**Kick-off: six-axis heavy-payload arm**

Customers who palletise engine blocks, kerbstones and full drums now lift them with hoists and two people. They want one floor-mounted, six-axis industrial robot arm that takes a load from a low conveyor and sets it down on the other side. We expect to build about 100 a year. It should sell in the middle of the market: cost matters, but not at the price of stoppages.

What it must do:
- Carry 500 kg, with the load's centre up to 200 mm before the tool flange.
- Reach 3,050 mm from the vertical swing axis to the wrist centre.
- Swing at least 140° to either side.
- Turn the three main axes at 45°/s or more, and the three wrist axes at 90°/s or more.

Limits:
- The arm without its controller weighs no more than 3,600 kg, and a works fork truck must be able to move it.
- It is no wider than 1,900 mm for transport, with everything fitted.
- If the control fails at full speed and load, each of the three main axes must still be stopped at the end of its range.

What it meets:
- Customers' grippers: a 76 mm recess, twelve M8 on a 94 mm circle, and a 12 mm dowel hole 70 mm from the centre.
- A concrete floor, to which it may be anchored.
- A separate controller cabinet on 380 V three-phase, joined by cables that unplug at the arm's foot.

It works indoors in a dry, fenced cell, two shifts a day. Motors, plugs and terminals need IP40. Greasing, and changing any motor, must be possible in the cell with the arm still on its base.

Layout, materials, processes and suppliers are open.

## Design

The load decides this arm, so I start with its moments. 500 kg weighs 4.9 kN. With the wrist stretched out, its centre is 3,050 + 340 + 200 = 3,590 mm from the swing axis, which tilts the turret by 17.6 kN m before the arm's own weight is added.

**Keeping the forearm's moment off the shoulder**

I choose a lower arm of 1,450 mm, pivoted 400 mm ahead of the swing axis, and a forearm whose wrist centre is 1,430 mm forward of the elbow and 300 mm above it. The simple layout puts the third drive at the elbow. At 55° of lean the shoulder then holds the payload at 1.19 + 1.97 m, which is 15.5 kN m for the payload alone, and it also carries a 53 kg motor and a 116 kg reducer at the elbow.

A parallel link avoids both. A crank on the shoulder axis, a rod and the elbow housing's tail form a parallelogram of 520 by 1,450 mm. The forearm keeps its pitch while the arm leans, and axis 2 feels the payload only as a weight at the elbow: 4.9 kN x 1.19 m = 5.8 kN m. The price is a rod and more bearings. With the elbow 55° from square the rod's lever shrinks to 520 cos 55° = 298 mm. The loaded forearm brings about 13 kN m, so the rod pulls 43 kN. That is about 15 MPa in its thinnest section. The crank, which takes the pull to one side of its hub, is the harder piece: I estimate 95 MPa in its blends, still to be tested.

The two shoulder drives stand opposite each other on one axis, the left one for the arm and the right one for the crank. Each has a 48 N m motor and a 233.5:1 reducer. At 80% efficiency that gives 48 x 233.5 x 0.8 = 9.0 kN m, and I rate both at 8.9.

Axis 3 still needs help, so the crank carries a cast-iron counterweight behind the shoulder. The crank stays parallel to the forearm, so the weight's moment falls off as the load's does. It leaves about 8.1 kN m for the drive.

Axis 2 needs about 15.9 kN m at full reach, counting the arm's own mass. A second weight on a 0.8 m tail would need 8,200 / (9.81 x 0.8 x sin 55°) = 1,280 kg to take half of it, which breaks the mass limit. I use two pulling spring balancers. They hang 1,228 mm up the arm and are anchored 290 mm above the shoulder. Nested springs give 59 N/mm together. They are 108 mm compressed with the arm upright and 258 mm at 55°, so each pulls 15.2 kN there, on a lever of 268 mm. The pair takes 8.2 kN m and leaves 7.7 for the drive.

**Swing, forearm and wrist**

Axis 1 needs an open middle for cables, so its 48 N m motor stands beside the axis. A 34-tooth pinion drives the 166-tooth centre gear of a hollow 37.34:1 reducer. The reducer limits the joint to 4.9 kN m rated and 12.25 peak. With the arm stretched I estimate an inertia of 11,000 kg m², so its full speed of 48°/s takes about 0.75 s. The main bearings are rated for 44 kN m of tilt; I estimate 34 at full reach and 39 while axis 2 starts or stops. Divided by the 36 kN of arm and load, 34 kN m puts the common centre 0.94 m ahead, beyond the foot. The eight M30 anchors are therefore essential; their pull, also in a crash, and the concrete it asks for are still to be calculated.

The forearm is a 200 mm tube with 18 mm walls. At its root the payload brings 4.9 x 1.71 = 8.4 kN m, which is 20 MPa. Axes 4 and 5 use 24 N m motors with gear trains and reducers, 173:1 and 170:1 overall.

I hang the wrist on the left side only. A fork would hold it on both sides but adds a second arm and bearing at the far end of the reach. The cost is sideways bending in the forearm's ring, which I lead into the head through large hollows. Twelve M10 clamp the axis 5 reducer straight to the iron. Axis 5 holds 4.9 x 0.54 = 2.65 kN m of payload and about 2.8 with the wrist's own weight, against 2.85 rated. That is the thinnest margin in the arm. Beyond 200 mm the payload must fall: 430 kg at 300 mm gives 2.7 kN m, or 2.85 with the wrist, which leaves nothing over. Axis 6, with 14.3 x 74.4 x 0.8 = 850 N m, holds the full load 170 mm off its axis.

**What a hundred a year asks of the pieces**

The base, turret, arm, crank, rod, elbow housing, forearm and wrist are sand castings in ductile iron. They need closed boxes, local bosses and flowing blends, and a pattern pays at this volume where plate would need long welding and stress relief. They get 1.2° of draft, 3 mm of stock on machined faces and openings that carry the cores. Most pins, caps and flanges are turned steel. The gears outside the bought reducers are hobbed from 16MnCr5 and case hardened. The elbow and forearm covers are cut sheet. Motors, reducers, bearings, seals and rod ends are bought. Pilots centre the reducers; dowels in radial slots set only the angle of those on axes 1 to 5.

**Cables, stops and grease**

The harness rises through a 90 mm bore in axis 1 and twists over 450 mm between two clamps, 355° a metre at 160° of swing. It enters the lower arm between its legs, crosses the elbow between the housing's ears, and twists again along the forearm. Axis 6 is fed through a slip ring on axis 5. Two sockets at the foot take the cabinet's cables.

Polyurethane pads stand just beyond the controlled ranges. At about 20 J/cm³, two opposite pads give axis 2 3.1 kJ against an estimated 2.2, as a pure couple. One pad gives axis 3 3.5 kJ against 2.1. Axis 1 is harsher: at its motor's rated speed, 65°/s, it would bring ½ x 11,000 x 1.13² = 7.0 kJ at full reach, and its pad takes 1.25. The post behind the neck is meant to bend, and is renewed after a crash. Its 18 mm at 260 kN take 4.7 kJ, which would leave 1.1 over, so a limit set in the drive itself holds axis 1 to 48°/s. That brings ½ x 11,000 x 0.84² = 3.9 kJ and leaves 2 kJ for a motor still driving.

Assembly runs upward: reducer and turret on the base, arm and left drive, crank and right drive, elbow, rod and counterweight, forearm, wrist, then the balancers with the arm upright. Grease goes in through nipples and plugged ports; the old grease leaves through ports or, at the rod and elbow, under the seals. Each motor holds its joint's brake, so the arm must be propped before a motor comes off. Unloaded, the forearm is outweighed by the counterweight and would rise, so before release axes 2 and 3 each need an adjustable strut to the turret that holds both ways. The struts' loads, and their seats on arm, crank and turret, have still to be worked out. The axis 6 motor comes out forwards, after its flange and reducer.

**Check against the brief**

- Payload, 500 kg at 200 mm: met for the static holding torque of axes 2, 4 and 6. Not yet shown on axes 3 and 5: their 8.1 of 8.9 and 2.8 of 2.85 kN m rest on estimated masses, which must be summed piece by piece. Any excess asks for a heavier counterweight or a larger axis 5 reducer. Fatigue, and the tilt on the main bearings of axes 4 to 6, are to be tested.
- Reach: met, 400 + 1,450 sin 55.2° + 1,461 = 3,052 mm. A lean of 55° would give 3,049, 1 mm short, so the controller lets axis 2 go 55.2° forward.
- Low conveyor: the flange, facing down, gets to 880 + 828 - 999 - 340 = 369 mm above the floor. Whether that is low enough depends on the height of conveyor and load, which the buyer is to be asked for.
- Swing: met, 160° each way.
- Speeds: met; 48, 51 and 51°/s on the main axes, 100, 105 and 161°/s at the wrist. Axis 1 is held to what its stop allows; the others run at their motors' rated speeds.
- Mass: met, 3,200 kg. Fork truck: two tunnels of 149 by 90 mm take the forks; the centre of mass in the transport pose, which sets the truck's size, has to be found.
- Width: met, 1,688 mm over the cable fittings on the motor boxes.
- Overrun: missed at the parallelogram. By calculation each main axis is stopped at its own pads with the power off, axis 1 from its 48°/s; with a motor still driving, to be checked. But the parallelogram's smaller pads take only about 0.9 kJ each and can be met first: with both axes running in together they need at least (2,200 + 2,100) / 20 = 215 cm³ each way before release, and more on the way where the speeds of arm and forearm add up at the load. How much more, and where arm and elbow housing make room for it, has to be worked out. All are to be tested.
- Gripper face: met, with a 76 mm recess, twelve M8 on 94 mm and a 12 mm dowel hole at 70 mm. 380 V supply and unplugging at the foot: met, with 380 V motors and two sockets.
- IP40: missed at the terminals behind the sockets and on the battery board, as the base is open below and stands on 16 mm pads, and at axis 6's two unsealed plugs in the forearm, which is open through axis 4. The terminals need a closed box with sealed cable entries, and those two plugs must give way to sealed ones; box, motors and plugs are then to be tested. The cable ways of axes 1 and 4 stay open, so this arm is not for wet halls.
- Greasing and motor changes in the cell: missed for the motors of axes 2 and 3, which need their struts; otherwise met, with the arm propped.
- Two-shift life: to be tested.
- Price: not costed.

One more trade-off: the parallelogram closes up at its extremes, so the controller must limit axes 2 and 3 together, to 55.2° from square, with pads at 56°.

Four changes due before release are not in the model yet: it still has the parallelogram's small pads and the unsealed plugs in the forearm, and it lacks the struts for axes 2 and 3 and the terminals' closed box.

design.py (build123d, millimetres) builds the pieces and their assembly, and ends with product, the parts list, where each made piece names the folder of its shop programs. Its other words: bodies: what moves as one, the first standing still; joins: how the copies of a body hold; joints: a tree, each at 0 in the pose drawn; loops: pins that close a linkage; couples: gears, screws, belts and cables; springs: their two ends; order: each copy with the way it comes from, and how far; show: about six seconds of the product at work; stands: false if it is held, hung or bolted down; mounted: what a wall, door or bench holds; carries: the load of its use; yearly: how many are made in a year; spec: the ratings, loads, sizes and flows of such a product; drives: what moves each axis; tools: tool points with their payload; harnesses: wires and cables with their ends, holds and runs, cut to length. Part 1 of 5:

FILE: design.py
"""Six-axis heavy-payload arm with a parallel link: 500 kg at 3,050 mm."""
import math
from bisect import bisect
from collections import namedtuple
from functools import cache
from itertools import accumulate

from build123d import *


# ---------------------------------------------------------------- axes
SHOULDER_AHEAD, SHOULDER_HEIGHT = 400, 880
ARM_LENGTH, CRANK_LENGTH = 1450, 520
FOREARM_RISE, FOREARM_LENGTH, WRIST_LENGTH = 300, 1430, 340
PAYLOAD, LOAD_CENTRE = 500, 200  # kg, and how far its centre stands before the flange

# ---------------------------------------------------------------- shop practice
DRAFT, STOCK, LEAD_IN = 1.2, 3, 0.8
RAW_GAP = 5  # between a face that stays as cast and what moves past it
DOWEL, WEIGHT_DOWEL, ZERO_PIN = (10, 20), (20, 50), 8
SLOT_FLOAT, SLOT_LEAD_IN = 1, 0.5  # a dowel's room each way along its slot, and the slot's chamfer
SLIP, PRESS, RING_FIT, RUNNING = 0.03, 0.045, 0.012, 0.05  # on the radius of a pilot, a pressed shaft, a tight bearing ring and a running fit
RUBBER_FIT, SHIM = 0.3, 0.5  # the shims are picked to set each pair of tapered bearings
LIP_LEAD_IN = (2, 4)  # depth and length of the cone that takes a pin under a seal's lip
PITCH = {3: 0.5, 4: 0.7, 6: 1, 8: 1.25, 10: 1.5, 12: 1.75, 16: 2, 20: 2.5}
CLEARANCE = {3: 3.4, 4: 4.5, 6: 6.6, 8: 9, 10: 11, 12: 13.5, 16: 17.5, 20: 22}
HEAD = {3: (5.5, 2.5), 4: (7, 3), 6: (10, 5), 8: (13, 6), 10: (16, 8), 12: (18, 10), 16: (24, 14), 20: (30, 17)}  # ISO 4762: head, key
HEAD_SUNK = 0.3
Cord = namedtuple("Cord", "d width depth")  # of an O-ring, and its groove
CORD, THIN_CORD, CASE_CORD = Cord(3, 4, 2.3), Cord(2, 3, 1.55), Cord(2, 2.5, 1.55)  # all are squeezed by 23%

# ---------------------------------------------------------------- base
PAD_HEIGHT, FOOT_TOP, BASE_TOP, NECK_TOP = 16, 50, 280, 345
FOOT_HALF, FOOT_WAIST, FOOT_FRONT, FOOT_REAR, FOOT_CORNER, PAD_INNER = 502, 497, -520, 430, 355, 240
BASE_HALF_LOW, BASE_HALF_HIGH, BASE_WALL = 490, 425, 22
BASE_CONES = [(340, 828, 705), (-290, 705, 585)]  # centre y, radius at the foot, radius at the top
NECK_R, NECK_LIP_R, NECK_BORE_R, NECK_STEP, DECK_UNDER, DECK_TOP = 268, 255, 232, 331, 245, 286
NOTCH_FLOOR, TUNNEL_X, TUNNEL_Z = 158, (263, 412), (165, 255)
BOX_HALF, BOX_REAR = 215, 470  # connector box
PANEL_WIDTH, PANEL_HEIGHT, PANEL_Z, PANEL_SHEET = 400, 226, 146, 2.5
GASKET, GASKET_GAP, SPACER_R = 3, 2, 6  # the plate's screws bear on spacers, which leave the foam squeezed by a third
ANCHORS = [(435, -408), (312, -474), (440, 305), (318, 384)]  # for M30 floor anchors
FOOT_DOWELS = [(374, -444), (380, 342)]
POST_Y, POST_SEAT, POST_HEIGHT, POST_HALF, POST_FOOT, POST_THICK = 374, 282, 144, 30, (90, 32), 80
DRAIN_AT, DRAIN_WALL = (-212, 400, 190), 23  # in the side of the connector box

# ---------------------------------------------------------------- end stops
# Hard polyurethane takes about 20 J a cm3 at half its height; plates and screw wells are not counted. Run in at full speed with 500 kg,
# rotor and gravity included, axis 2 brings 2.2 kJ to two pads that take 3.1, and axis 3 brings 2.1 kJ to one that takes 3.5.
# The pad of axis 1 takes 1.25 kJ; its post then bends by 10 of its 18 mm at 260 kN, which its four M20 bear. Post and pads are renewed after a crash.
Pad = namedtuple("Pad", "width length height")
BUFFER, ARM_BUFFER, CRANK_BUFFER, POST_BUFFER = Pad(36, 46, 35), Pad(38, 50, 50), Pad(48, 70, 60), Pad(30, 76, 35)
BUFFER_PLATE = 5
AXIS_1_STOP, ARM_STOP, CRANK_STOPS, LINKAGE_STOP = 165, 57, (-20, 57), 56  # degrees at which the pads touch

# ---------------------------------------------------------------- turret
SKIRT_R, SKIRT_Z, FLOOR_UNDER, FLOOR_TOP, FLOOR_FRONT, FLOOR_BLEND = 275, 385, 432, 478, -410, 16
GEAR_ROOM_R, GEAR_ROOM_TOP, MOTOR_1_SEAT, CONDUIT_SEAT, MOTOR_1_ANGLE = 216, 453, 486, 506, 26
CHEEK_R, CHEEK_IN, CHEEK_OUT, CHEEK_WEB, CHEEK_SEAT, CHEEK_EDGE = 237, 238, 335, 268, 297, 11
HEEL = {-1: 130, 1: 0}  # where each cheek ends at the back; the right one leaves room for the axis 1 motor
HEEL_WEB_OUT, HEEL_WEB_UNDER, HEEL_BLEND, HEEL_RUN_OUT = 303, 450, 30, 100
CONDUIT_R, CONDUIT_PITCH, CONDUIT_RING_R = 50, 2, 66
EAR_IN, EAR_OUT, EAR_R, ANCHOR_RISE = 296, 325, 33, 290
GROMMET_AT = {-1: (-110, 690), 1: (-110, 575)}
ARM_LUGS, CRANK_LUG = (15, 195), -126  # degrees forward of upright
LUG_SPREAD, LUG_R, LUG_END = 14, (187, 237), CHEEK_IN - RAW_GAP  # the spread is in degrees to the middle of each pad
CRANK_LUG_R, CRANK_LUG_THICK, HORN_THICK, HORN_OUT, FLOOR_STOP_R = (288, 358), 55, 65, 298, 680
FLOOR_LUG_R, FLOOR_LUG_Z = (328, 412), 396

# ---------------------------------------------------------------- lower arm, crank, rod
ARM_HALF, ARM_WALL, ARM_SLOPE, ARM_TOP_R, ARM_EDGE = 205, 22, 11, 115, 12
KNEE_Z, KNEE_R, WAIST = 415, 300, (440, 480, -400)
LEFT_LEG, RIGHT_LEG = (-190, -141, 205), (108, 152, 140)  # from x, to x, radius
ARCH_TOP, FORK_HALF, FORK_FLOOR, FORK_FALL = 400, 148, 1245, 46
ARCH_BLEND, FORK_BLEND = (254, 68), (85, 55)  # how far forward each starts, and its radius
DIAMOND_Z, DIAMOND_PITCH, DIAMOND_HALF = 858, 223, (63, 112)
CLAMP_HEIGHTS = (451, 1258)
ARM_ROOM_HALF, FLANK_CLAMP_HEIGHTS = 178, (700, 1010)
BALANCER_RISE, BALANCER_X, BALANCER_BOSS = 1228, 270, 222
CARRIER_FACE, ELBOW_CAP_FACE = 200, 206
OUTPUT_BOSS_R, CAP_BOSS_R, BALANCER_BOSS_R = 176, 101, 43
HUB_R, HUB_IN, HUB_OUT, BEAM_HALF, BEAM_BEND = 195, RIGHT_LEG[1] + RAW_GAP, 207, 85, (302, 368)
WEB_TAPER, WEB_BLEND, RIB_IN, BEAM_OUT = (235, 285), 60, 122, 178
LEG_SWEEP = (-46, -96)  # where the right leg's back and front face, in degrees above the crank, with the linkage's pads crushed
PRONG_IN, PRONG_OUT, PIN_FACE, PRONG_BRIDGE = 42, 98, 100, 712
WEIGHT_FACE, WEIGHT_FLANGE, WEIGHT_FLANGE_HALF, WEIGHT_DEPTH = 770, 32, 172, 520
WEIGHT_OUTLINE = [(394, -95, 50), (394, -14, 28), (312, 4, 110), (160, 208, 60), (55, 80, 40)]
WEIGHT_SLOTS = {0: 34, 66: 58, 132: 128, 198: 116, 264: 30, 330: -27}  # x: top of a cored slot that keeps the wall castable
ROD_EYE_R, ROD_EYE_HALF, ROD_HALF, ROD_RIB = 68, 39, (28, 45), 5

# ---------------------------------------------------------------- elbow housing, forearm, wrist
DRUM_R, DRUM_FACE, DRUM_BACK, DRUM_WALL = 223, -185, 20, 16
MOTOR_4_SEAT, HOUSING_REAR, HOUSING_HALF, HOUSING_Z = -78, 190, 115, (115, 549)
ELBOW_EAR_R, ELBOW_EAR_IN, ELBOW_EAR_OUT, ELBOW_BEARING_X = 88, 70, 124, 83
ELBOW_BOSS_R, PIN_BOSS_R = 76, 57
POCKET_WALL = (90, 90 + ARM_WALL)
TAIL_WEB_Y, TAIL_WEB_Z, TAIL_WEB_BLEND, TAIL_WEB_RUN_OUT = (40, 180), (55, 160), 20, 45
ROOT_R, ROOT_FACE, ROOT_THICK, ROOT_GRIP, TUBE_R, TUBE_WALL = 170, 1168, 30, 23, 100, 18
ROOT_RECESS = (18, 4)  # round each screw of the flange: half width, depth
HEAD_ROW, HEAD_BLEND, NOSE = (-172, 104, 110, 7), (430, 780), 147  # left, right, half height, fullness
RING_R, RING_OUT, RING_IN, REDUCER_5_SEAT, MOTOR_5_SEAT, HATCH_FACE = 150, -178, -120, -162, -138, 106
SIDE_HALF, SIDE_WAIST, NOSE_BLEND = 101, (245, 200), 24  # the ring's side plate; where its hollow ends, and its radius
HATCH_Y, HATCH_HALF, HATCH_ROOT, COVER_SHEET = (172, 430), 93, 45, 4
CASE_THICK, CASE_WALL, COVER_FLANGE, COVER_TAIL, COVER_HEIGHT, COVER_R = 26, 7, 12, 21, 28, 141
WRIST_HALF, WRIST_LEFT, WRIST_RIGHT, WRIST_STEP, WRIST_FACE, WRIST_WALL = 113, -155, 126, -170, -255, 14
BELL_R, BELL_FACE, BELL_FLOOR, WRIST_ROOM_LEFT = 142, -116, -85, -68
BOSS_R, BOSS_BORE_R, BOSS_FACE, CAP_THICK = 108, 88, 175, 8
PLATE_6_FLANGE, PLATE_6_DEPTH, PLATE_6_R = 10, 70, 94
FLANGE_R, FLANGE_THICK, FLANGE_GRIP = 93, 22, 12

# ---------------------------------------------------------------- balancers
BARREL_R, BARREL_BORE_R, BARREL_LENGTH, BARREL_DROP = 60, 53, 712, 51
CAP_FLANGE, CAP_SPIGOT, CAP_THREAD, CAP_PITCH, EYE_SIZE, EYE_PITCH = 12, 25, 110, 2, 20, 1.5
PISTON_THICK, PISTON_ROD_R, EYE_REACH, EYE_THREAD, BALL_WIDTH = 25, 12.5, 77, 30, 25
PISTON_SPIGOT, GUIDE_R, GUIDE_BORE_R, GUIDE_LENGTH, GUIDE_LEAD_IN, GUIDE_SEAT = 8, 22.5, 13, 420, 12, (21, 9)
Spring = namedtuple("Spring", "wire outer coils")
SPRINGS = Spring(16, 104, 22.5), Spring(10, 66, 37.5)  # nested, the inner one wound left-handed; shot-peened 54SiCr6
SPRING_FITTED, SPRING_FREE = 612, 720
# Together 59 N/mm: a balancer pulls 6.4 kN with the arm upright and 15.2 kN at 55 degrees, where the two take 8.2 kN m off axis 2.
# Over that stroke the wires' corrected shear runs from 330 to 780 MPa. The greased bore guides the outer spring and an acetal tube the
# inner one, each within 1 mm, so they stay clear of each other and of the rod.
# Unpinned, the piston rests on the top cap 1 mm further in, so a balancer comes off the upright arm without a press.
BALANCER_SPAN, BALANCER_STROKE, BALANCER_SWING = BALANCER_RISE - ANCHOR_RISE, 151, 12.7
SPRING_DROP = BARREL_DROP + BARREL_LENGTH - CAP_FLANGE - CAP_SPIGOT
PISTON_ROD_LENGTH = BALANCER_SPAN - EYE_REACH - SPRING_DROP + SPRING_FITTED - PISTON_SPIGOT

# ---------------------------------------------------------------- motors, gears, reducers
Motor = namedtuple("Motor", "frame flange length cap pilot_r ring_r bolt_r bolt shaft_r shaft key power encoder")
SHAFT_COLLAR = (4, 5)  # what it stands beyond the shaft, and before the flange
MOTOR_L = Motor(180, 75, 438, (88, 27), 57.15, 66, 100, 12, 17.5, 55, (10, 3), (0, -331), (0, -391))  # 180 frame: pilot 114.3, four M12 on 200
MOTOR_M = Motor(176, 20, 206, (70, 26), 57.15, 66, 100, 12, 17.5, 45, (10, 3), (45, -155), (-45, -155))
MOTOR_S = Motor(130, 14, 190, (40, 35), 55, 60, 72.5, 8, 11, 55, (8, 3), (22, -135), (-22, -135))  # 130 frame: pilot 110, four M8 on 145
SOCKET_HEIGHT = 12
HOOD_HALF, HOOD_CHAMFER, HOOD_LENGTH, HOOD_SHEET, HOOD_SCREW_Z = 100, 28, 266, 1.5, -263
MOTOR_BOX_DROP, MOTOR_BOX_LENGTH, MOTOR_BOX_TAB, GLAND_DROP = 198, 151, -40, -140
ADAPTER_R, ADAPTER_GRIP, ADAPTER_THICK = 220, 21, 33

Gear = namedtuple("Gear", "module teeth width")
BACKLASH = 0.12
PINION_1, CENTRE_1 = Gear(2.5, 34, 30), Gear(2.5, 166, 28)
PINION_4, CENTRE_4 = Gear(2.5, 26, 30), Gear(2.5, 88, 28)
PINION_5, IDLER, WHEEL = Gear(2, 30, 16), Gear(2, 75, 15), Gear(2, 96, 15)
PINION_SIZES = {PINION_1: (MOTOR_L, 30, 67), PINION_4: (MOTOR_M, 28.5, 61), PINION_5: (MOTOR_M, 26.5, 57.5)}  # motor, hub radius, reach from the motor's face
END_WASHER_R, END_WASHER_THICK = 22, 9
MESH_1, MESH_4, IDLER_AT, MESH_5 = (a.module * (a.teeth + b.teeth) / 2 for a, b in ((PINION_1, CENTRE_1), (PINION_4, CENTRE_4), (WHEEL, IDLER), (IDLER, PINION_5)))
MOTOR_5_AT = IDLER_AT + MESH_5

# A reducer's z = 0 is the face of its flange that lies on the casting. flange: radius, thickness; back, front: radius and end of the
# case on either side; carrier: radius, from, to; output: z of the output face; bolts: size, radius, count; rings: O-ring radii.
Reducer = namedtuple("Reducer", "flange back front carrier output case_bolts carrier_bolts rings ratio")
REDUCER_1 = Reducer((260, 36), (222, -20), (222, 93), (195, -27, 105), 105, (12, 242, 24), (12, 165, 24), (229, 140), 37.34)
REDUCER_2 = Reducer((215, 40), (182, -85), (182, 44), (150, -97, 42), -97, (12, 200, 18), (16, 118, 18), (188, 139), 233.5)
REDUCER_4 = Reducer((215, 25), (185, -25), (190, 72), (158, -40, 81), 81, (12, 202, 16), (16, 137, 9), (190, 40), 51)
REDUCER_5 = Reducer((146, 16), (122, -42), (122, 16), (110, -77, 14), -77, (10, 136, 16), (12, 86, 12), (126.5, 102), 53)
REDUCER_6 = Reducer((114, 18), (85, -45), (96, 48), (86, -45, 53), 53, (8, 104, 20), (10, 74, 17), (92,), 74.4)
FLANGE_SCREWS_SIDE = [(-41, 60), (-23, 60), (-10, 72.5), (6.5, 65), (23.5, 71)]
FLANGE_SCREW_STEP = 14

# bore, outside, width
JOURNAL_BEARING, ELBOW_BEARING, ROD_BEARING, IDLER_BEARING = (90, 160, 30), (80, 125, 29), (60, 95, 23), (25, 47, 12)
LARGE_SEAL, ROD_SEAL, CONDUIT_SEAL, END_CAP = (100, 125, 12), (72, 95, 10), (70, 90, 10), (0, 115, 12)
ELBOW_SHIM, ROD_SHIM, ROTOR_BUSH = (80, 100, SHIM), (45, 55, SHIM), (20, 25, 15)
COVER_WASHER, HOOD_WASHER = (8.4, 16, 1.6), (6.4, 18, 1.6)

# ---------------------------------------------------------------- cable fittings
BRACKET_SHEET, BRACKET_HALF, TONGUE_HALF, TONGUE_ROOT = 3, 22, 12, 22
BRACKET_FOOT, BRACKET_RISE, BRACKET_TONGUE = 34, 128, 150
TRUNK_SHEET, TRUNK_HALF = 5, 38  # of the two brackets that clamp the harness above and below axis 1
BASE_BRACKET_DROP, BASE_BRACKET_TONGUE = 173, 120
CLAMP_SIZE, CLAMP_SCREW_HALF, CLAMP_BORE = (72, 30, 56), 28, 23
CLAMP_HEAD_SUNK = 1.3  # the clamps' screws bear in countersinks that are cut under the cast skin
CLIP_BORE, CLIP_REACH, CLIP_TAB, CLIP_WIDTH = 16, 19, 1.6, 15
MOTOR_CONDUIT, ARM_CONDUIT = 12, 17  # bores of the corrugated conduit
BOARD_SIZE, BOARD_AT, CELL_AT, STANDOFF = (110, 120, 1.6), (-105, 0), (30, 45), 15
POWER_SOCKET_X, SIGNAL_SOCKET_X, SOCKET_CUTOUT, SOCKET_DEPTH = 90, 10, (36, 112), 22


# ================================================================ places
def facing(origin, z, x):
    return Plane(origin, x_dir=x, z_dir=z).location


def beside(s, x, y=0, z=0):
    """On a face that looks left (s = -1) or right, its y upward."""
    return facing((x, y, z), (s, 0, 0), (0, s, 0))


def ahead(y, z=0, x=0):
    return facing((x, y, z), (0, -1, 0), (1, 0, 0))


def behind(y, z=0, x=0):
    return facing((x, y, z), (0, 1, 0), (-1, 0, 0))


def under(z, x=0, y=0):
    return facing((x, y, z), (0, 0, -1), (1, 0, 0))


def up(z):
    return Pos(0, 0, z)


def polar(r, angle):
    return r * math.cos(math.radians(angle)), r * math.sin(math.radians(angle))


def spots(face, points):
    return [face * Pos(x, y, 0) for x, y in points]


def circle(face, r, count, start=0.0):
    return spots(face, [polar(r, start + 360 * k / count) for k in range(count)])


def both(points):
    """Each point and its mirror image across x = 0."""
    return [(s * x, y) for x, y in points for s in (-1, 1)]


def lifted(places, z):
    return [place * up(z) for place in places]


SIDES = (-1, 1)
FLIP = Rot(180, 0, 0)
SHOULDER = Pos(0, -SHOULDER_AHEAD, SHOULDER_HEIGHT)
ELBOW = SHOULDER * up(ARM_LENGTH)
WRIST = ELBOW * Pos(0, -FOREARM_LENGTH, FOREARM_RISE)
ROD_FOOT = SHOULDER * Pos(0, CRANK_LENGTH, 0)


# ================================================================ outlines and features
def joined(arcs):
    """The face inside arcs (start, middle, end) and corners (point,), with straight lines from one to the next."""
    edges = []
    for arc, following in zip(arcs, arcs[1:] + arcs[:1]):
        if len(arc) == 3:
            edges.append(Edge.make_three_point_arc(*arc))
        if (arc[-1] - following[0]).length > 1e-6:
            edges.append(Edge.make_line(arc[-1], following[0]))
    face = Face(Wire(edges))
    return face if face.normal_at().Z > 0 else joined([arc[::-1] for arc in arcs[::-1]])


def rounded(*corners):
    """A polygon of corners (u, v) or (u, v, radius)."""
    points, arcs = [Vector(*corner[:2]) for corner in corners], []
    for k, (point, corner) in enumerate(zip(points, corners)):
        if len(corner) == 2 or not corner[2]:
            arcs.append((point,))
            continue
        a, b = (points[k - 1] - point).normalized(), (points[(k + 1) % len(points)] - point).normalized()
        half, r = math.acos(a.dot(b)) / 2, corner[2]
        arcs.append((point + a * (r / math.tan(half)), point + (a + b).normalized() * (r / math.sin(half) - r), point + b * (r / math.tan(half))))
    return joined(arcs)


def symmetric(*right):
    return rounded(*right, *[(-u, *rest) for u, *rest in reversed(right) if u])


def oblong(u0, u1, v0, v1, r=0):
    return rounded((u0, v0, r), (u1, v0, r), (u1, v1, r), (u0, v1, r))


def belt(*circles):
    """The outline of a belt round circles (u, v, radius), anticlockwise; a negative radius makes a hollow."""
    normals = [math.degrees(math.atan2(b[1] - a[1], b[0] - a[0]) - math.acos((a[2] - b[2]) / math.dist(a[:2], b[:2]))) for a, b in zip(circles, circles[1:] + circles[:1])]
    arcs = []
    for k, (u, v, r) in enumerate(circles):
        sweep = (normals[k] - normals[k - 1]) % 360 - (360 if r < 0 else 0)
        arcs.append(tuple(Vector(u, v) + Vector(*polar(r, normals[k - 1] + sweep * f)) for f in ((0, 0.5, 1) if r else (0,))))
    return joined(arcs)


def disc(r, u=0, v=0):
    return Pos(u, v) * Face(Wire.make_circle(r))


def hexagon(across_flats):
    return rounded(*[polar(across_flats / math.sqrt(3), 60 * k) for k in range(6)])


PLAN, SIDE_VIEW, FRONT_VIEW = Location(), Plane.YZ.location, Plane.XZ.location
CUT, KEEP = Mode.SUBTRACT, Mode.INTERSECT


def prism(outline, start, end, view=PLAN, mode=Mode.ADD):
    extrude(view * up(start) * outline, amount=end - start, mode=mode)


def drafted(outline, start, end, view=PLAN, mode=Mode.ADD, both_ways=False):
    """A prism that narrows from start to end by the pattern's draft."""
    rising = Solid.extrude_taper(outline, (0, 0, abs(end - start)), DRAFT)
    falling = rising.mirror(Plane.XY)
    add(view * up(start) * (rising + falling if both_ways else rising if end > start else falling), mode=mode)


def spun(profile):
    return Solid.revolve(Plane.XZ * rounded(*profile), 360, Axis.Z)


def turned(profile, places=(PLAN,), mode=Mode.ADD):
    """Revolves corners (radius, z) about each place's z."""
    solid = spun(profile)
    add([place * solid for place in places], mode=mode)


def sleeve(inner, outer, z0, z1):
    return [(inner, z0), (outer, z0), (outer, z1), (inner, z1)]


Blend = namedtuple("Blend", "r z radius")


def broken(*corners):
    """A lathe profile; a corner (radius, z, size) is chamfered, and a Blend is rounded."""
    profile = []
    for k, corner in enumerate(corners):
        if len(corner) == 2 or isinstance(corner, Blend):
            profile.append(corner)
            continue
        for other in (corners[k - 1], corners[(k + 1) % len(corners)]):
            f = corner[2] / math.dist(corner[:2], other[:2])
            profile.append((corner[0] + (other[0] - corner[0]) * f, corner[1] + (other[1] - corner[1]) * f))
    return profile


def lip_cone(r, z):
    """The corner of a pin's shoulder, which enters a seal from the lip's side."""
    return (r - LIP_LEAD_IN[0], z), (r, z + LIP_LEAD_IN[1])


def boss(places, r, depth):
    """A cast boss behind a face that is machined."""
    turned([(0, -depth), (r + (depth + STOCK) * math.tan(math.radians(DRAFT)), -depth), (r, STOCK), (0, STOCK)], places)


def sharp_edges(part, least=25):
    """The edges at which two faces meet at more than an angle."""
    faces_at = {}
    for face in part.faces():
        for edge in face.edges():
            faces_at.setdefault(edge, []).append(face)
    return ShapeList(edge for edge, faces in faces_at.items() if len(faces) == 2 and faces[0].normal_at(edge @ 0.5).get_angle(faces[1].normal_at(edge @ 0.5)) > least)


# Machined features. Each stands on a place whose z points out of the metal.
Drilling = namedtuple("Drilling", "places d depth tap thread pitch reamed sink", defaults=(0, 0, 0, False, 0))
Seat = namedtuple("Seat", "place face_r steps open_r")  # faced to face_r, then bores (radius, depth); as cast inside open_r
Flat = namedtuple("Flat", "place width height r rim", defaults=(10, 0))
SpotFaces = namedtuple("SpotFaces", "places d height")
Groove = namedtuple("Groove", "place r cord", defaults=(CORD,))
DowelSlot = namedtuple("DowelSlot", "place width depth")  # it lies along the place's x


def drilled(places, d, depth):
    return Drilling(places, d, depth)


def reamed(places, d, depth):
    return Drilling(places, d, depth, reamed=True)


def countersunk(places, size, depth, sunk=HEAD_SUNK):
    """For an ISO 10642 head, which lies so far under the face."""
    return Drilling(places, CLEARANCE[size], depth, sink=round(2.24 * size + 2 * sunk, 2))


def tapped(places, size, thread, through=False, pitch=None):
    pitch = pitch or PITCH[size]
    return Drilling(places, round(size - pitch, 1), thread + (0 if through else 2 * pitch), size, thread, pitch)


def ports(places, wall):
    """M10x1 for DIN 906 plugs."""
    return tapped(places, 10, wall, through=True, pitch=1)


def drill(*drillings):
    cutters = []
    for hole in drillings:
        r, mouth = hole.d / 2, (hole.tap or hole.d) / 2
        cone = hole.sink / 2 - r if hole.sink else 0.5
        entry = [(mouth + cone, 0), (mouth, -cone)] if hole.tap or hole.reamed or hole.sink else [(r, 0)]
        thread = [(mouth, -hole.thread), (r, -hole.thread)][: 1 + (hole.depth > hole.thread)] if hole.tap else []
        cutter = spun([(0, 0), *entry, *thread, (r, -hole.depth), (0, -hole.depth - 0.6 * r)])
        cutters += [place * cutter for place in hole.places]
    add(cutters, mode=CUT)


def slot_outline(slot, out=0):
    return belt(*[(s * SLOT_FLOAT, 0, slot.width / 2 + out) for s in SIDES])


def machine(*features):
    for feature in features:
        if isinstance(feature, Flat):
            prism(oblong(-feature.width / 2, feature.width / 2, -feature.height / 2, feature.height / 2, feature.r), 0, STOCK + 1, feature.place, CUT)
        elif isinstance(feature, SpotFaces):
            turned(sleeve(0, feature.d / 2, 0, feature.height), feature.places, CUT)
        elif isinstance(feature, Groove):
            turned(sleeve(feature.r - feature.cord.width / 2, feature.r + feature.cord.width / 2, -feature.cord.depth, 0), [feature.place], CUT)
        elif isinstance(feature, DowelSlot):
            prism(slot_outline(feature), -feature.depth, 0, feature.place, CUT)
            extrude(feature.place * slot_outline(feature, SLOT_LEAD_IN), amount=-2 * SLOT_LEAD_IN, taper=45, mode=CUT)
        else:
            corners, level = [(0, STOCK + 1), (feature.face_r, STOCK + 1), (feature.face_r, 0)], 0
            for r, depth in feature.steps:
                corners, level = corners + [(r, level, LEAD_IN), (r, -depth)], -depth
            turned(broken(*corners, (0, level)), [feature.place], CUT)


def lathe_piece(profile, holes=(), features=()):
    with BuildPart() as piece:
        with BuildSketch(Plane.XZ):
            add(rounded(*profile))
        revolve(axis=Axis.Z)
        machine(*features)
        if holes:
            drill(*holes)
    return piece.part


def machined(casting, features, holes):
    with BuildPart() as piece:
        add(casting)
        machine(*features)
        drill(*holes)
    return piece.part


def motor_bolts(face, motor):
    return circle(face, motor.bolt_r, 4, 45)


def case_bolts(face, reducer):
    size, r, count = reducer.case_bolts
    if reducer is REDUCER_6:
        return spots(face, [polar(r, 45 + 90 * group + 9.5 * k) for group in range(4) for k in range(-2, 3)])
    return circle(face, r, count, 0 if reducer is REDUCER_4 else 180 / count)


def carrier_bolts(face, reducer):
    size, r, count = reducer.carrier_bolts
    if reducer is REDUCER_6:
        return spots(face, [polar(r, FLANGE_SCREW_STEP * k) for k in range(-3, 4)] + [(x, s * y) for s in SIDES for x, y in FLANGE_SCREWS_SIDE])
    return circle(face, r, count)


def dowels(frame, reducer):
    """One clocks the case and one the carrier, each between two screws; z points out of the casting and x away from the axis."""
    case = Rot(0, 0, {REDUCER_4: 180 + 180 / reducer.case_bolts[2], REDUCER_5: 0}.get(reducer, 180)) * Pos(reducer.case_bolts[1], 0)
    carrier = Rot(0, 0, 180 / reducer.carrier_bolts[2]) * Pos(reducer.carrier_bolts[1], 0, reducer.output)
    return [frame * case, frame * carrier * (FLIP if reducer.output > 0 else PLAN)]


def dowel_slot(place, pin=DOWEL):
    """It points at the pilot or first dowel, so its own dowel only clocks the part, however their distance scatters"""
    return DowelSlot(place, pin[0] + SLIP, pin[1] / 2 + 1)


def zero_holes(*places):
    """Axes 1 to 3 are at zero when a gauge pin passes from the turret into the next casting. On axes 4 to 6 two holes then stand
    in line on top, and take the two pins of a gauge that lies on the joint's machined face."""
    return reamed(list(places), ZERO_PIN, 7)


def buffer_bolts(places, pad):
    return [place * Pos(0, s * (pad.length / 2 - 11)) for place in places for s in SIDES]


def lug_face(pad, s, angle, way, radii):
    """Where a buffer stands on a lug and looks forward (way = 1) or back; the radius at this angle halves its height."""
    return Rot(angle, 0, 0) * (ahead if way > 0 else behind)(way * pad.height / 2, sum(radii) / 2, s * (LUG_END - pad.width / 2))


def wedge(spread, *radii):
    """It fits between two of the arm's buffers, which lie spread degrees to either side."""
    return symmetric(*[tuple(Vector(-ARM_BUFFER.height / 2, r).rotate(Axis.Z, -spread))[:2] for r in radii])


def bracket_bolts(place):
    return spots(place, both([(12, -23)]))


def clamp_bolts(place):
    return spots(place, both([(CLAMP_SCREW_HALF, 0)]))


# ================================================================ base
AXIS_1 = under(SKIRT_Z)
DECK_SEAT = SKIRT_Z - REDUCER_1.output
DECK_GRIP = 32
PANEL = behind(BOX_REAR, PANEL_Z)
PANEL_BOLTS = both([(187, -100), (187, 0), (187, 100), (62, -100), (62, 100)])
POST = Pos(0, POST_Y, POST_SEAT)
POST_BOLTS = both([(64, -20), (64, 20)])
BASE_BRACKET = under(DECK_UNDER, y=200)
BASE_EARTH = under(DECK_UNDER, -70, 200)
BASE_PORTS = [under(DECK_UNDER, -75, 75)]
DRAIN = beside(-1, *DRAIN_AT)  # a hose leads the old grease here
HOSE_FITTINGS = [*BASE_PORTS, DRAIN * under(-DRAIN_WALL)]
FLOOR_EYES = both([(180, -226)])  # the turret's fixture holes; the right one is reamed for the zero pin
GALLERY_R, GALLERY_FLOOR = 118, DECK_SEAT - 5  # it leads the grease under the carrier to the drain
BASE_SEAL_FLOOR = GALLERY_FLOOR - LARGE_SEAL[2]
BASE_SEAT = Seat(up(DECK_TOP), REDUCER_1.front[0] + RAW_GAP, [(r, DECK_TOP - z) for r, z in ((REDUCER_1.carrier[0], DECK_SEAT), (GALLERY_R, GALLERY_FLOOR), (LARGE_SEAL[1] / 2, BASE_SEAL_FLOOR))], 55)
POST_FLAT = Flat(POST, 2 * POST_FOOT[0] + 30, POST_THICK + 30)
PAD_FLATS = [Flat(under(0, s * 375, y), 290, length) for s in SIDES for y, length in ((-405, 250), (265, 350))]
DECK_SPOTS = SpotFaces(carrier_bolts(under(DECK_SEAT - DECK_GRIP), REDUCER_1), 21, 5)
BASE_SLOT = dowel_slot(dowels(AXIS_1, REDUCER_1)[1])
BASE_HOLES = [
    drilled(spots(up(FOOT_TOP), both(ANCHORS)), 33, FOOT_TOP + STOCK),
    drilled(spots(up(FOOT_TOP), both(FOOT_DOWELS)), 14, FOOT_TOP + STOCK),
    drilled(carrier_bolts(up(DECK_SEAT), REDUCER_1), CLEARANCE[12], DECK_SEAT - DECK_UNDER),
    tapped(spots(PANEL, PANEL_BOLTS), 6, 13),
    tapped(spots(POST, POST_BOLTS), 20, 32),
    tapped(bracket_bolts(BASE_BRACKET) + [BASE_EARTH], 6, 13),
    ports(BASE_PORTS, GALLERY_FLOOR - DECK_UNDER),
    ports([DRAIN], DRAIN_WALL + 1),
    reamed([Pos(*FLOOR_EYES[1], BASE_TOP)], 10, 12),
]


def base_body(wall=0):
    """Two cones and two sloping sides; with wall, the room inside them."""
    low, high = (-10, BASE_TOP - wall) if wall else (FOOT_TOP - 10, BASE_TOP)

    def size(at_foot, at_top, z):
        return at_foot + (at_top - at_foot) * (z - FOOT_TOP) / (BASE_TOP - FOOT_TOP) - wall

    with BuildPart() as body:
        prism(symmetric(*[(size(BASE_HALF_LOW, BASE_HALF_HIGH, z), z) for z in (low, high)]), -600, 600, FRONT_VIEW)
        for y, *radii in BASE_CONES:
            turned([(0, low - 1), *[(size(*radii, z), z) for z in (low - 1, high + 1)], (0, high + 1)], [Pos(0, y)], KEEP)
        drafted(oblong(wall - BOX_HALF, BOX_HALF - wall, 100, BOX_REAR - 3 - wall), low, high)
        fillet([edge for edge in sharp_edges(body.part) if edge.center().Z > low + 1], 7)
    return body.part


def notch(wall=0):
    return symmetric((144 + wall, FOOT_FRONT), (78 + wall, -225))


@cache
def base_room():
    """Open below; ribs and a tube under the neck lead the load to the pads"""
    with BuildPart() as room:
        add(base_body(BASE_WALL))
        for s in SIDES:
            prism(oblong(s * (TUNNEL_X[0] - 18), s * 520, TUNNEL_Z[0] - 18, 320, 25), -600, 600, FRONT_VIEW, CUT)
            for angle in (50, 135):
                prism(oblong(-11, 11, NECK_R - 10, 700), PAD_HEIGHT + 6, BASE_TOP, Rot(0, 0, s * angle), CUT)
        prism(notch(BASE_WALL), NOTCH_FLOOR - BASE_WALL, BASE_TOP, mode=CUT)
        prism(disc(NECK_R + 4), PAD_HEIGHT + 2, BASE_TOP, mode=CUT)
        turned([(0, -10), (NECK_R - 20, -10), (NECK_R - 20, DECK_UNDER, 8), (0, DECK_UNDER)])
        prism(oblong(-150, 150, -10, 222, 30), -300, -150, FRONT_VIEW)
        prism(oblong(-POST_FOOT[0], POST_FOOT[0], POST_Y - POST_THICK / 2 - 5, BOX_REAR, 12), DECK_UNDER - 10, BASE_TOP, mode=CUT)
        prism(oblong(-174, 174, -86, 86, 15), -40, 10, PANEL)
    return room.part


FRONT_PAD = [(PAD_INNER, FOOT_FRONT), (FOOT_CORNER, FOOT_FRONT, 15), (FOOT_HALF, -405, 15), (FOOT_HALF, -300, 15), (FOOT_WAIST, -285)]
REAR_PAD = [(FOOT_WAIST, 95), (FOOT_HALF, 110, 15), (FOOT_HALF, 290, 15), (FOOT_CORNER, FOOT_REAR, 15), (PAD_INNER, FOOT_REAR)]


def pad_outlines():
    return [rounded(*[(s * x, *rest) for x, *rest in pad]) for s in SIDES for pad in (FRONT_PAD + [(PAD_INNER, FRONT_PAD[-1][1])], REAR_PAD + [(PAD_INNER, REAR_PAD[0][1])])]


def post_seat_outline():
    return symmetric(*[(POST_FOOT[0] + 6, s * (POST_THICK / 2 + 6), 8) for s in SIDES])


@cache
def base_casting():
    with BuildPart() as base:
        add(base_body())
        drafted(notch(), BASE_TOP + 5, NOTCH_FLOOR, mode=CUT)
        drafted(symmetric(*FRONT_PAD[1:], *REAR_PAD[:-1], (BOX_HALF + 3, FOOT_REAR), (BOX_HALF + 3, BOX_REAR - 1, 8)), PAD_HEIGHT, FOOT_TOP)
        for pad in pad_outlines():
            drafted(pad, PAD_HEIGHT, -STOCK)
        turned([(0, NOTCH_FLOOR - 5), (NECK_R + 4, NOTCH_FLOOR - 5), (NECK_R, NECK_TOP, 4), (0, NECK_TOP)])
        turned([(0, DECK_TOP + STOCK), (NECK_BORE_R - 2, DECK_TOP + STOCK, 6), (NECK_BORE_R, NECK_STEP, 4), (NECK_LIP_R, NECK_STEP, 3), (NECK_LIP_R + 1, NECK_TOP + 1), (0, NECK_TOP + 1)], mode=CUT)
        drafted(post_seat_outline(), -6, STOCK, POST)
        prism(oblong(-PANEL_WIDTH / 2, PANEL_WIDTH / 2, -PANEL_HEIGHT / 2, PANEL_HEIGHT / 2, 8), -15, 0, PANEL)
        add(base_room(), mode=CUT)
        for s in SIDES:  # fork-lift tunnels
            prism(oblong(s * TUNNEL_X[0], s * TUNNEL_X[1], *TUNNEL_Z, 14), -600, 600, FRONT_VIEW, CUT)
        prism(disc(BASE_SEAT.open_r), DECK_UNDER - 5, NECK_TOP, mode=CUT)
    return base.part


def make_base():
    return machined(base_casting(), [BASE_SEAT, BASE_SLOT, POST_FLAT, *PAD_FLATS, DECK_SPOTS], BASE_HOLES)


POST_BUFFERS = [beside(s, s * POST_HALF, 0, POST_HEIGHT - POST_BUFFER.width / 2) * Rot(0, 0, 90) for s in SIDES]
POST_HOLES = [drilled(spots(up(POST_FOOT[1]), POST_BOLTS), CLEARANCE[20], POST_FOOT[1]), tapped(buffer_bolts(POST_BUFFERS, POST_BUFFER), 6, 13)]


def post_outline(stock=0):
    return symmetric((POST_FOOT[0], -stock), (*POST_FOOT, 3), (POST_HALF, POST_FOOT[1], 9), (POST_HALF, POST_HEIGHT, 1))


def make_stop_post():
    with BuildPart() as post:
        prism(post_outline(), -POST_THICK / 2, POST_THICK / 2, FRONT_VIEW)
        drill(*POST_HOLES)
    return post.part


# ================================================================ turret
MOTOR_1_PAD = Pos(*polar(MESH_1, MOTOR_1_ANGLE), MOTOR_1_SEAT)
CHEEKS = [SHOULDER * beside(s, s * CHEEK_SEAT) for s in SIDES]
EARS = [SHOULDER * beside(s, s * EAR_OUT, 0, ANCHOR_RISE) for s in SIDES]
GROMMETS = [beside(s, s * CHEEK_WEB, *GROMMET_AT[s]) for s in SIDES]
CONDUIT_BOLTS = [polar(80, angle) for angle in (250, 290, 10, 90, 170)]
TURRET_PORTS = spots(up(FLOOR_TOP), [polar(192, 100), polar(192, 160)])
FLOOR_CLIP = Pos(97, 95, FLOOR_TOP + 10) * Rot(0, 0, -90)
FLOOR_BUFFER = SHOULDER * Rot(CRANK_STOPS[0], 0, 0) * Pos((PRONG_IN + PRONG_OUT) / 2, FLOOR_STOP_R, -BEAM_HALF - CRANK_BUFFER.height)  # under the crank's right prong
ARM_ZERO, CRANK_ZERO = (34, 248), (220, -228)  # where the zero pins pass the left ear and the right cheek
CHEEK_EYES = [(-400, 515), (-420, 600), (-70, 515), (-135, 755)]  # fixture holes
TURRET_SEAT = Seat(AXIS_1, SKIRT_R + 3, [(REDUCER_1.back[0], 24)], GEAR_ROOM_R)
MOTOR_1_FLAT = Flat(MOTOR_1_PAD, 196, 196, 25)
MOTOR_1_BORE = Seat(MOTOR_1_PAD, 60, [(MOTOR_L.pilot_r, 6)], 52)
CONDUIT_BORE = Seat(up(CONDUIT_SEAT), 108, [(60, 16)], 54)
TURRET_GROOVES = [Groove(MOTOR_1_PAD, MOTOR_L.ring_r), Groove(CONDUIT_BORE.place, CONDUIT_RING_R)]
CHEEK_SEATS = [Seat(cheek * up(CHEEK_OUT - CHEEK_SEAT - STOCK), 221, [(REDUCER_2.flange[0] + 1, CHEEK_OUT - CHEEK_SEAT - STOCK), (REDUCER_2.back[0], 72)], 186) for cheek in CHEEKS]
EAR_SEATS = [Seat(ear, 31, [], 0) for ear in EARS]
TURRET_SLOT = dowel_slot(dowels(AXIS_1, REDUCER_1)[0])
CHEEK_SLOTS = [dowel_slot(dowels(cheek, REDUCER_2)[0]) for cheek in CHEEKS]
TURRET_HOLES = [
    tapped(case_bolts(AXIS_1, REDUCER_1), 12, 22),
    tapped(motor_bolts(MOTOR_1_PAD, MOTOR_L), 12, 18),
    tapped(spots(up(CONDUIT_SEAT), CONDUIT_BOLTS), 8, 20),
    *[tapped(case_bolts(cheek, REDUCER_2), 12, 23) for cheek in CHEEKS],
    reamed(EARS, 30, EAR_OUT - EAR_IN + 1),
    tapped([FLOOR_CLIP, *buffer_bolts([FLOOR_BUFFER], CRANK_BUFFER)], 6, 14),
    drilled(GROMMETS, 36, CHEEK_WEB - CHEEK_IN),
    reamed([Pos(*FLOOR_EYES[1], FLOOR_TOP)], 10, FLOOR_TOP - FLOOR_UNDER + 1),
    reamed([SHOULDER * beside(-1, 2 - EAR_OUT, *ARM_ZERO), SHOULDER * beside(1, CHEEK_WEB, *CRANK_ZERO)], ZERO_PIN, CHEEK_WEB - CHEEK_IN + 1),
]
TURRET_TOOLING = [
    ports(TURRET_PORTS, FLOOR_TOP - GEAR_ROOM_TOP + 2),
    drilled(spots(up(FLOOR_TOP), FLOOR_EYES), 9, FLOOR_TOP - FLOOR_UNDER),
    *[drilled(spots(beside(s, s * CHEEK_WEB), [(s * y, z) for y, z in CHEEK_EYES]), 9, CHEEK_WEB - CHEEK_IN) for s in SIDES],
]


def cheek_casting(s):
    hub = (-SHOULDER_AHEAD, SHOULDER_HEIGHT)
    heel = HEEL[s]
    front_pocket = rounded((-412, 488, 20), (-262, 488, 20), (-262, 672, 20), (-380, 628, 150), (-502, 645, 16))
    rear_pocket = rounded((-228, 488, 20), (heel - 34, 488, 20), (heel - 34, 595, 40), (-152, 860 + heel * 0.4, 10), (-170, 770, 150), (-228, 700, 20))
    with BuildPart() as cheek:
        drafted(belt((*hub, CHEEK_R), (FLOOR_FRONT + 6, FLOOR_UNDER + 20, 20), (heel - 20, FLOOR_UNDER + 20, 20), (heel - 60, 590, 60)), s * CHEEK_IN, s * CHEEK_OUT, SIDE_VIEW)
        fillet(sharp_edges(cheek.part), CHEEK_EDGE)
        for pocket in (front_pocket, rear_pocket):
            drafted(pocket, s * (CHEEK_OUT + 1), s * CHEEK_WEB, SIDE_VIEW, CUT)
        fillet(cheek.edges().filter_by_position(Axis.X, s * CHEEK_WEB - 0.1, s * CHEEK_WEB + 0.1), 6)
        # ear for the balancer, and the blocks that the buffers meet
        drafted(belt((0, ANCHOR_RISE, EAR_R), (-70, 205, 0), (70, 205, 0)), s * EAR_IN, s * (EAR_OUT - 2), SHOULDER * SIDE_VIEW)
        boss([EARS[s > 0]], 29, 10)
        if s < 0:
            block = (wedge(90 - ARM_STOP - LUG_SPREAD, LUG_R[0], 260) & disc(CHEEK_R - 1)).face()
            for angle in ARM_LUGS:
                prism(block, ARM_BUFFER.width - LUG_END, -CHEEK_IN - CHEEK_EDGE, SHOULDER * Rot(angle + 90, 0, 0) * SIDE_VIEW)
        else:  # the crank's block stands on a horn behind the cheek
            horn, face, (inner, outer) = SHOULDER * Rot(CRANK_LUG + CRANK_STOPS[1], 0, 0) * SIDE_VIEW, -CRANK_BUFFER.height / 2, CRANK_LUG_R
            top = face - HORN_THICK
            drafted(rounded((face + 60, 215), (face + 6, outer + 6, 12), (top - 6, outer + 6, 30), (top - 90, 110)), CHEEK_IN, HORN_OUT, horn)
            prism(rounded((face, inner), (face, outer), (top, outer, 25), (top - 23, inner, 10)), LUG_END - CRANK_BUFFER.width, CHEEK_IN, horn)
        prism(disc(186), s * (CHEEK_IN - 1), s * 262, SHOULDER * SIDE_VIEW, CUT)
    return cheek.part


def heel_web():
    """It ties the right cheek's heel to the motor pad; its blend goes round the heel and runs out into the floor's"""
    x, y, lean = CHEEK_IN + 0.3, HEEL[1] - 0.3, (CHEEK_OUT - CHEEK_IN) * math.tan(math.radians(DRAFT))
    front, reach, top = y - HEEL_RUN_OUT, HEEL_BLEND + 5, FLOOR_TOP + HEEL_BLEND + 1
    with BuildPart() as web:
        prism(oblong(x - 2 * reach, CHEEK_OUT + 2 * reach, front - 2 * reach, y + 2 * reach), HEEL_WEB_UNDER, FLOOR_TOP)
        prism(rounded((x + FLOOR_BLEND + 2, front - 20, CHEEK_EDGE), (CHEEK_OUT, front - 20, CHEEK_EDGE), (CHEEK_OUT, y - lean, CHEEK_EDGE), (x, y, CHEEK_EDGE)), FLOOR_TOP, top)
        fillet(web.faces().filter_by(Axis.Z).sort_by(Axis.Z)[1].inner_wires()[0].edges(), HEEL_BLEND)
        prism(rounded((x - reach, front), (CHEEK_WEB - 5, front), (CHEEK_WEB - 5, y - 25), (HEEL_WEB_OUT, y - 25), (HEEL_WEB_OUT, y + reach), (x - reach, y + reach)), HEEL_WEB_UNDER, top, mode=KEEP)
    return web.part


@cache
def turret_casting():
    with BuildPart() as turret:
        prism(rounded((FLOOR_FRONT - 4, FLOOR_UNDER + 1, 10), (HEEL[-1] - 5, FLOOR_UNDER + 1), (HEEL[-1] - 5, FLOOR_TOP), (FLOOR_FRONT - 28, FLOOR_TOP, 6)), -CHEEK_IN - 12, CHEEK_IN + 12, SIDE_VIEW)
        turned([(0, SKIRT_Z - STOCK), (SKIRT_R - 2, SKIRT_Z - STOCK), (SKIRT_R, FLOOR_TOP, 8), (170, FLOOR_TOP, 7), (168, FLOOR_TOP + 10, 4),
                (106, FLOOR_TOP + 10, 8), (104, CONDUIT_SEAT + STOCK), (0, CONDUIT_SEAT + STOCK)], [Rot(0, 0, -90)])
        prism(oblong(-93, 93, -93, 93, 14), -36, STOCK, MOTOR_1_PAD)
        turned([(0, -88), (70, -88, 14), (74, -30), (0, -30)], [MOTOR_1_PAD])
        lean = math.radians(180 - AXIS_1_STOP)  # the axis 1 lug is a wedge, which meets the post's pads squarely
        prism(symmetric(*[((r * math.sin(lean) - POST_HALF - POST_BUFFER.height) / math.cos(lean), -r, 5) for r in FLOOR_LUG_R]), FLOOR_LUG_Z, FLOOR_UNDER + 14)
        prism(symmetric(*[(CRANK_BUFFER.width / 2 + 4, s * (CRANK_BUFFER.length / 2 + 4), 6) for s in SIDES]), -54, 0, FLOOR_BUFFER)
        for s in SIDES:
            add(cheek_casting(s))
            blend = rounded((s * (CHEEK_IN + 4), FLOOR_TOP - 4), (s * (CHEEK_IN + 4), FLOOR_TOP + FLOOR_BLEND), (s * CHEEK_IN, FLOOR_TOP + FLOOR_BLEND), (s * CHEEK_IN, FLOOR_TOP, FLOOR_BLEND),
                            (s * (CHEEK_IN - FLOOR_BLEND), FLOOR_TOP), (s * (CHEEK_IN - FLOOR_BLEND), FLOOR_TOP - 4))
            prism(blend, 15 - HEEL[s], 22 - FLOOR_FRONT, FRONT_VIEW)
        add(heel_web())
        turned([(0, SKIRT_Z - 10), (GEAR_ROOM_R, SKIRT_Z - 10), (GEAR_ROOM_R, GEAR_ROOM_TOP, 4), (CONDUIT_BORE.open_r, GEAR_ROOM_TOP), (CONDUIT_BORE.open_r, 520), (0, 520)], mode=CUT)
        turned([(0, -71), (MOTOR_1_BORE.open_r, -71, 4), (MOTOR_1_BORE.open_r, 10), (0, 10)], [MOTOR_1_PAD], CUT)
    return turret.part


def make_turret():
    return machined(turret_casting(), [TURRET_SEAT, MOTOR_1_FLAT, MOTOR_1_BORE, CONDUIT_BORE, *TURRET_GROOVES, *CHEEK_SEATS, *EAR_SEATS, TURRET_SLOT, *CHEEK_SLOTS], TURRET_HOLES + TURRET_TOOLING)


# The axis 1 conduit is screwed into its flange, against a shoulder, with thread sealant.
CONDUIT_FLANGE_THICK, CONDUIT_THREAD = 8, 13
CONDUIT_FLANGE = broken((CONDUIT_R, -15), (60 - SLIP, -15, 1), (60 - SLIP, 0), (96, 0, 0.5), (96, CONDUIT_FLANGE_THICK, 1), (45, CONDUIT_FLANGE_THICK, 2), (45, 2), (CONDUIT_R, 2))
CONDUIT_FLANGE_HOLES = [drilled(spots(up(CONDUIT_FLANGE_THICK), CONDUIT_BOLTS), CLEARANCE[8], CONDUIT_FLANGE_THICK)]

CONDUIT_1 = broken((45, -252, 1.5), (CONDUIT_R, -252, 1.5), (CONDUIT_R, -6), (CONDUIT_R - 1.5, -4.5), (CONDUIT_R - 1.5, 0, 0.5), (45, 0, 0.5))
CONDUIT_4_R, CONDUIT_4_FLANGE, CONDUIT_4_BOLTS = (CONDUIT_SEAL[0] - SLIP) / 2, (56, 6), (49, 4, 45)
CONDUIT_4 = broken((31, -186, 1), (CONDUIT_4_R, -186, 1), (CONDUIT_4_R, 0), (CONDUIT_4_FLANGE[0], 0, 0.5), (*CONDUIT_4_FLANGE, 0.5), (31, CONDUIT_4_FLANGE[1], 1))
CONDUIT_4_HOLES = [drilled(circle(up(CONDUIT_4_FLANGE[1]), *CONDUIT_4_BOLTS), CLEARANCE[6], CONDUIT_4_FLANGE[1])]


def make_conduit_flange():
    return lathe_piece(CONDUIT_FLANGE, CONDUIT_FLANGE_HOLES)


def make_axis_1_conduit():
    return lathe_piece(CONDUIT_1)


def make_axis_4_conduit():
    return lathe_piece(CONDUIT_4, CONDUIT_4_HOLES)


ADAPTER_PORTS = circle(up(ADAPTER_GRIP + STOCK), 152, 4, 45)
ADAPTER_INSIDE = Seat(under(0), ADAPTER_R + 2, [(REDUCER_2.front[0], 5)], 165)
ADAPTER_OUTSIDE = Seat(up(ADAPTER_THICK), 134, [(MOTOR_L.pilot_r, 6)], 45)
ADAPTER_GROOVE = Groove(ADAPTER_OUTSIDE.place, MOTOR_L.ring_r)
ADAPTER_RIM = (186, ADAPTER_R + 2)
ADAPTER_HOLES = [
    drilled(case_bolts(up(ADAPTER_GRIP), REDUCER_2), CLEARANCE[12], ADAPTER_GRIP),
    tapped(motor_bolts(up(ADAPTER_THICK), MOTOR_L), 12, 18),
    tapped(circle(up(ADAPTER_GRIP), REDUCER_2.case_bolts[1], 2, 40), 12, ADAPTER_GRIP, through=True),  # to jack it off
]
ADAPTER_TOOLING = [ports(ADAPTER_PORTS, 21)]


@cache
def adapter_casting():
    shoulder = ADAPTER_GRIP + STOCK
    with BuildPart() as adapter:
        turned([(45, 6), (165, 6), (166, -STOCK), (ADAPTER_R, -STOCK), (ADAPTER_R - 1, shoulder, 5), (132, shoulder, 3), (131, ADAPTER_THICK + STOCK), (46, ADAPTER_THICK + STOCK)])
    return adapter.part


def make_motor_adapter():
    with BuildPart() as adapter:
        add(adapter_casting())
        turned(sleeve(*ADAPTER_RIM, ADAPTER_GRIP, ADAPTER_THICK), mode=CUT)
        machine(ADAPTER_INSIDE, ADAPTER_OUTSIDE, ADAPTER_GROOVE)
        drill(*ADAPTER_HOLES, *ADAPTER_TOOLING)
    return adapter.part


# ================================================================ lower arm
def arm_front(z):
    """A place on the arm's sloping front, its y up the slope."""
    slope = math.radians(ARM_SLOPE)
    return ahead(-(ARM_TOP_R + (ARM_LENGTH - z) * math.sin(slope)) / math.cos(slope), z) * Rot(-ARM_SLOPE, 0, 0)


def linkage_block(place):
    """It stands out of the arm's back and carries a buffer."""
    x, y, z = place.position
    with BuildPart(mode=Mode.PRIVATE) as block:
        drafted(oblong(x - 23, x + 23, z - 28, z + 28, 5), -25, -y - 30, FRONT_VIEW)
        prism(oblong(-60, 60, -80, 80), 0, 80, place, CUT)
    return block.part


# Two opposite pads stop axis 2 each way, so the blow is a pure couple and spares the reducer's bearings.
ARM_BUFFERS = [lug_face(ARM_BUFFER, -1, angle + way * LUG_SPREAD, way, LUG_R) for angle in ARM_LUGS for way in (1, -1)]
# The parallelogram's own stops: the elbow housing's tail meets the upper two, the crank's right prong the lower one.
LINKAGE_BUFFERS = [up(ARM_LENGTH) * Rot(-LINKAGE_STOP, 0, 0) * Pos(s * 64, 360, -77 - BUFFER.height) for s in SIDES] + [Rot(LINKAGE_STOP, 0, 0) * under(BEAM_HALF + BUFFER.height, 70, 440)]
ARM_EARTH = up(FORK_FLOOR) * Rot(-FORK_FALL, 0, 0) * Pos(0, 45)
ARM_NIPPLE = ahead(-95.5, 0, -112)
KNEE = (arm_front(KNEE_Z).position.Y + KNEE_R / math.cos(math.radians(ARM_SLOPE)), KNEE_Z, KNEE_R)
ARM_CLAMPS = [arm_front(z) * up(-ARM_WALL) * FLIP for z in CLAMP_HEIGHTS]
FLANK_CLAMPS = [arm_front(z) * facing((ARM_ROOM_HALF, 0, -80), (-1, 0, 0), (0, 0, 1)) for z in FLANK_CLAMP_HEIGHTS]
FRONT_BOLTS = [bolt for z in CLAMP_HEIGHTS for bolt in clamp_bolts(arm_front(z))]
FLANK_BOLTS = [beside(1, ARM_HALF + (y + 5) * math.tan(math.radians(DRAFT)), y, z) for clamp in FLANK_CLAMPS for _, y, z in (bolt.position for bolt in clamp_bolts(clamp))]
ELBOW_CAPS = [beside(s, s * ELBOW_CAP_FACE, 0, ARM_LENGTH) for s in SIDES]
BALANCER_BOSSES = [beside(s, s * BALANCER_BOSS, 0, BALANCER_RISE) for s in SIDES]
ELBOW_CAP_BOLTS, BALANCER_PIN_BOLTS, ROD_PIN_BOLTS = (78, 8), (29, 6), (46, 4, 45)  # radius, count, first angle
ARM_EYES = [(-230, 560), (-10, 560), (-140, 1040), (30, 1040)]  # fixture holes
ARM_OUTPUT_SEAT = Seat(beside(-1, -CARRIER_FACE - 4), 160, [(REDUCER_2.carrier[0], 4)], 75)
JOURNAL_SEAT = Seat(beside(1, RIGHT_LEG[1] - STOCK), 90, [(JOURNAL_BEARING[1] / 2 - RING_FIT, 2 * JOURNAL_BEARING[2] + 2)], 75)
ELBOW_PIN_SEATS = [Seat(cap, 108, [(LARGE_SEAL[0] / 2, ELBOW_CAP_FACE - FORK_HALF + 1)], 50) for cap in ELBOW_CAPS]
BALANCER_SEATS = [Seat(place, 46, [(15, 17)], 0) for place in BALANCER_BOSSES]
ARM_SLOT = dowel_slot(dowels(beside(-1, -CHEEK_SEAT), REDUCER_2)[1])
ARM_HOLES = [
    tapped(carrier_bolts(beside(-1, -CARRIER_FACE), REDUCER_2), 16, 32),
    tapped(buffer_bolts(ARM_BUFFERS, ARM_BUFFER) + buffer_bolts(LINKAGE_BUFFERS, BUFFER) + [ARM_EARTH], 6, 13),
    ports([ARM_NIPPLE], 22),
    zero_holes(beside(-1, LEFT_LEG[0] - 1, *ARM_ZERO)),
    countersunk(FRONT_BOLTS, 6, ARM_WALL, CLAMP_HEAD_SUNK),
    countersunk(FLANK_BOLTS, 6, ARM_HALF - ARM_ROOM_HALF, CLAMP_HEAD_SUNK),
    *[tapped(circle(cap, *ELBOW_CAP_BOLTS), 10, 23) for cap in ELBOW_CAPS],
    *[tapped(circle(place, *BALANCER_PIN_BOLTS), 8, 20) for place in BALANCER_BOSSES],
]
ARM_TOOLING = [drilled(spots(beside(s, s * ARM_HALF), [(s * y, z) for y, z in ARM_EYES]), 9, 28) for s in SIDES]


@cache
def arm_room():
    """The box section, with a cable opening in the web at each end."""
    floor, fall = ARCH_TOP + ARM_WALL, math.tan(math.radians(FORK_FALL))
    low, high = ((arm_front(z) * up(-ARM_WALL)).position for z in (floor, 1290))
    with BuildPart() as room:
        prism(rounded((low.Y, low.Z), (16, low.Z), (19, 560), *[(y, FORK_FLOOR - 32 - y * fall) for y in (65, -72)], (high.Y, high.Z)), -ARM_ROOM_HALF, ARM_ROOM_HALF, SIDE_VIEW)
        fillet(room.edges(), 12)
        prism(oblong(-100, 80, 0, 290, 30), -70, 80, arm_front(floor) * up(-ARM_WALL) * Rot(-90, 0, 0))
        prism(oblong(-80, 80, 0, 130, 25), -90, 110, arm_front(CLAMP_HEIGHTS[1]) * up(-ARM_WALL) * Rot(-90, 0, 0))
    return room.part


def flared_gap(floor, left, right, corner, start, blend):
    """Cuts the gap between two legs; its floor, z = 0 of the place, rolls over into the arm's front."""
    gap = oblong(left, right, 0, 800, corner)
    prism(gap, -400, start, floor * FRONT_VIEW, CUT)
    revolve(floor * FRONT_VIEW * up(start) * gap, Axis.X.located(floor * Pos(0, -start, -blend)), 130, mode=CUT)
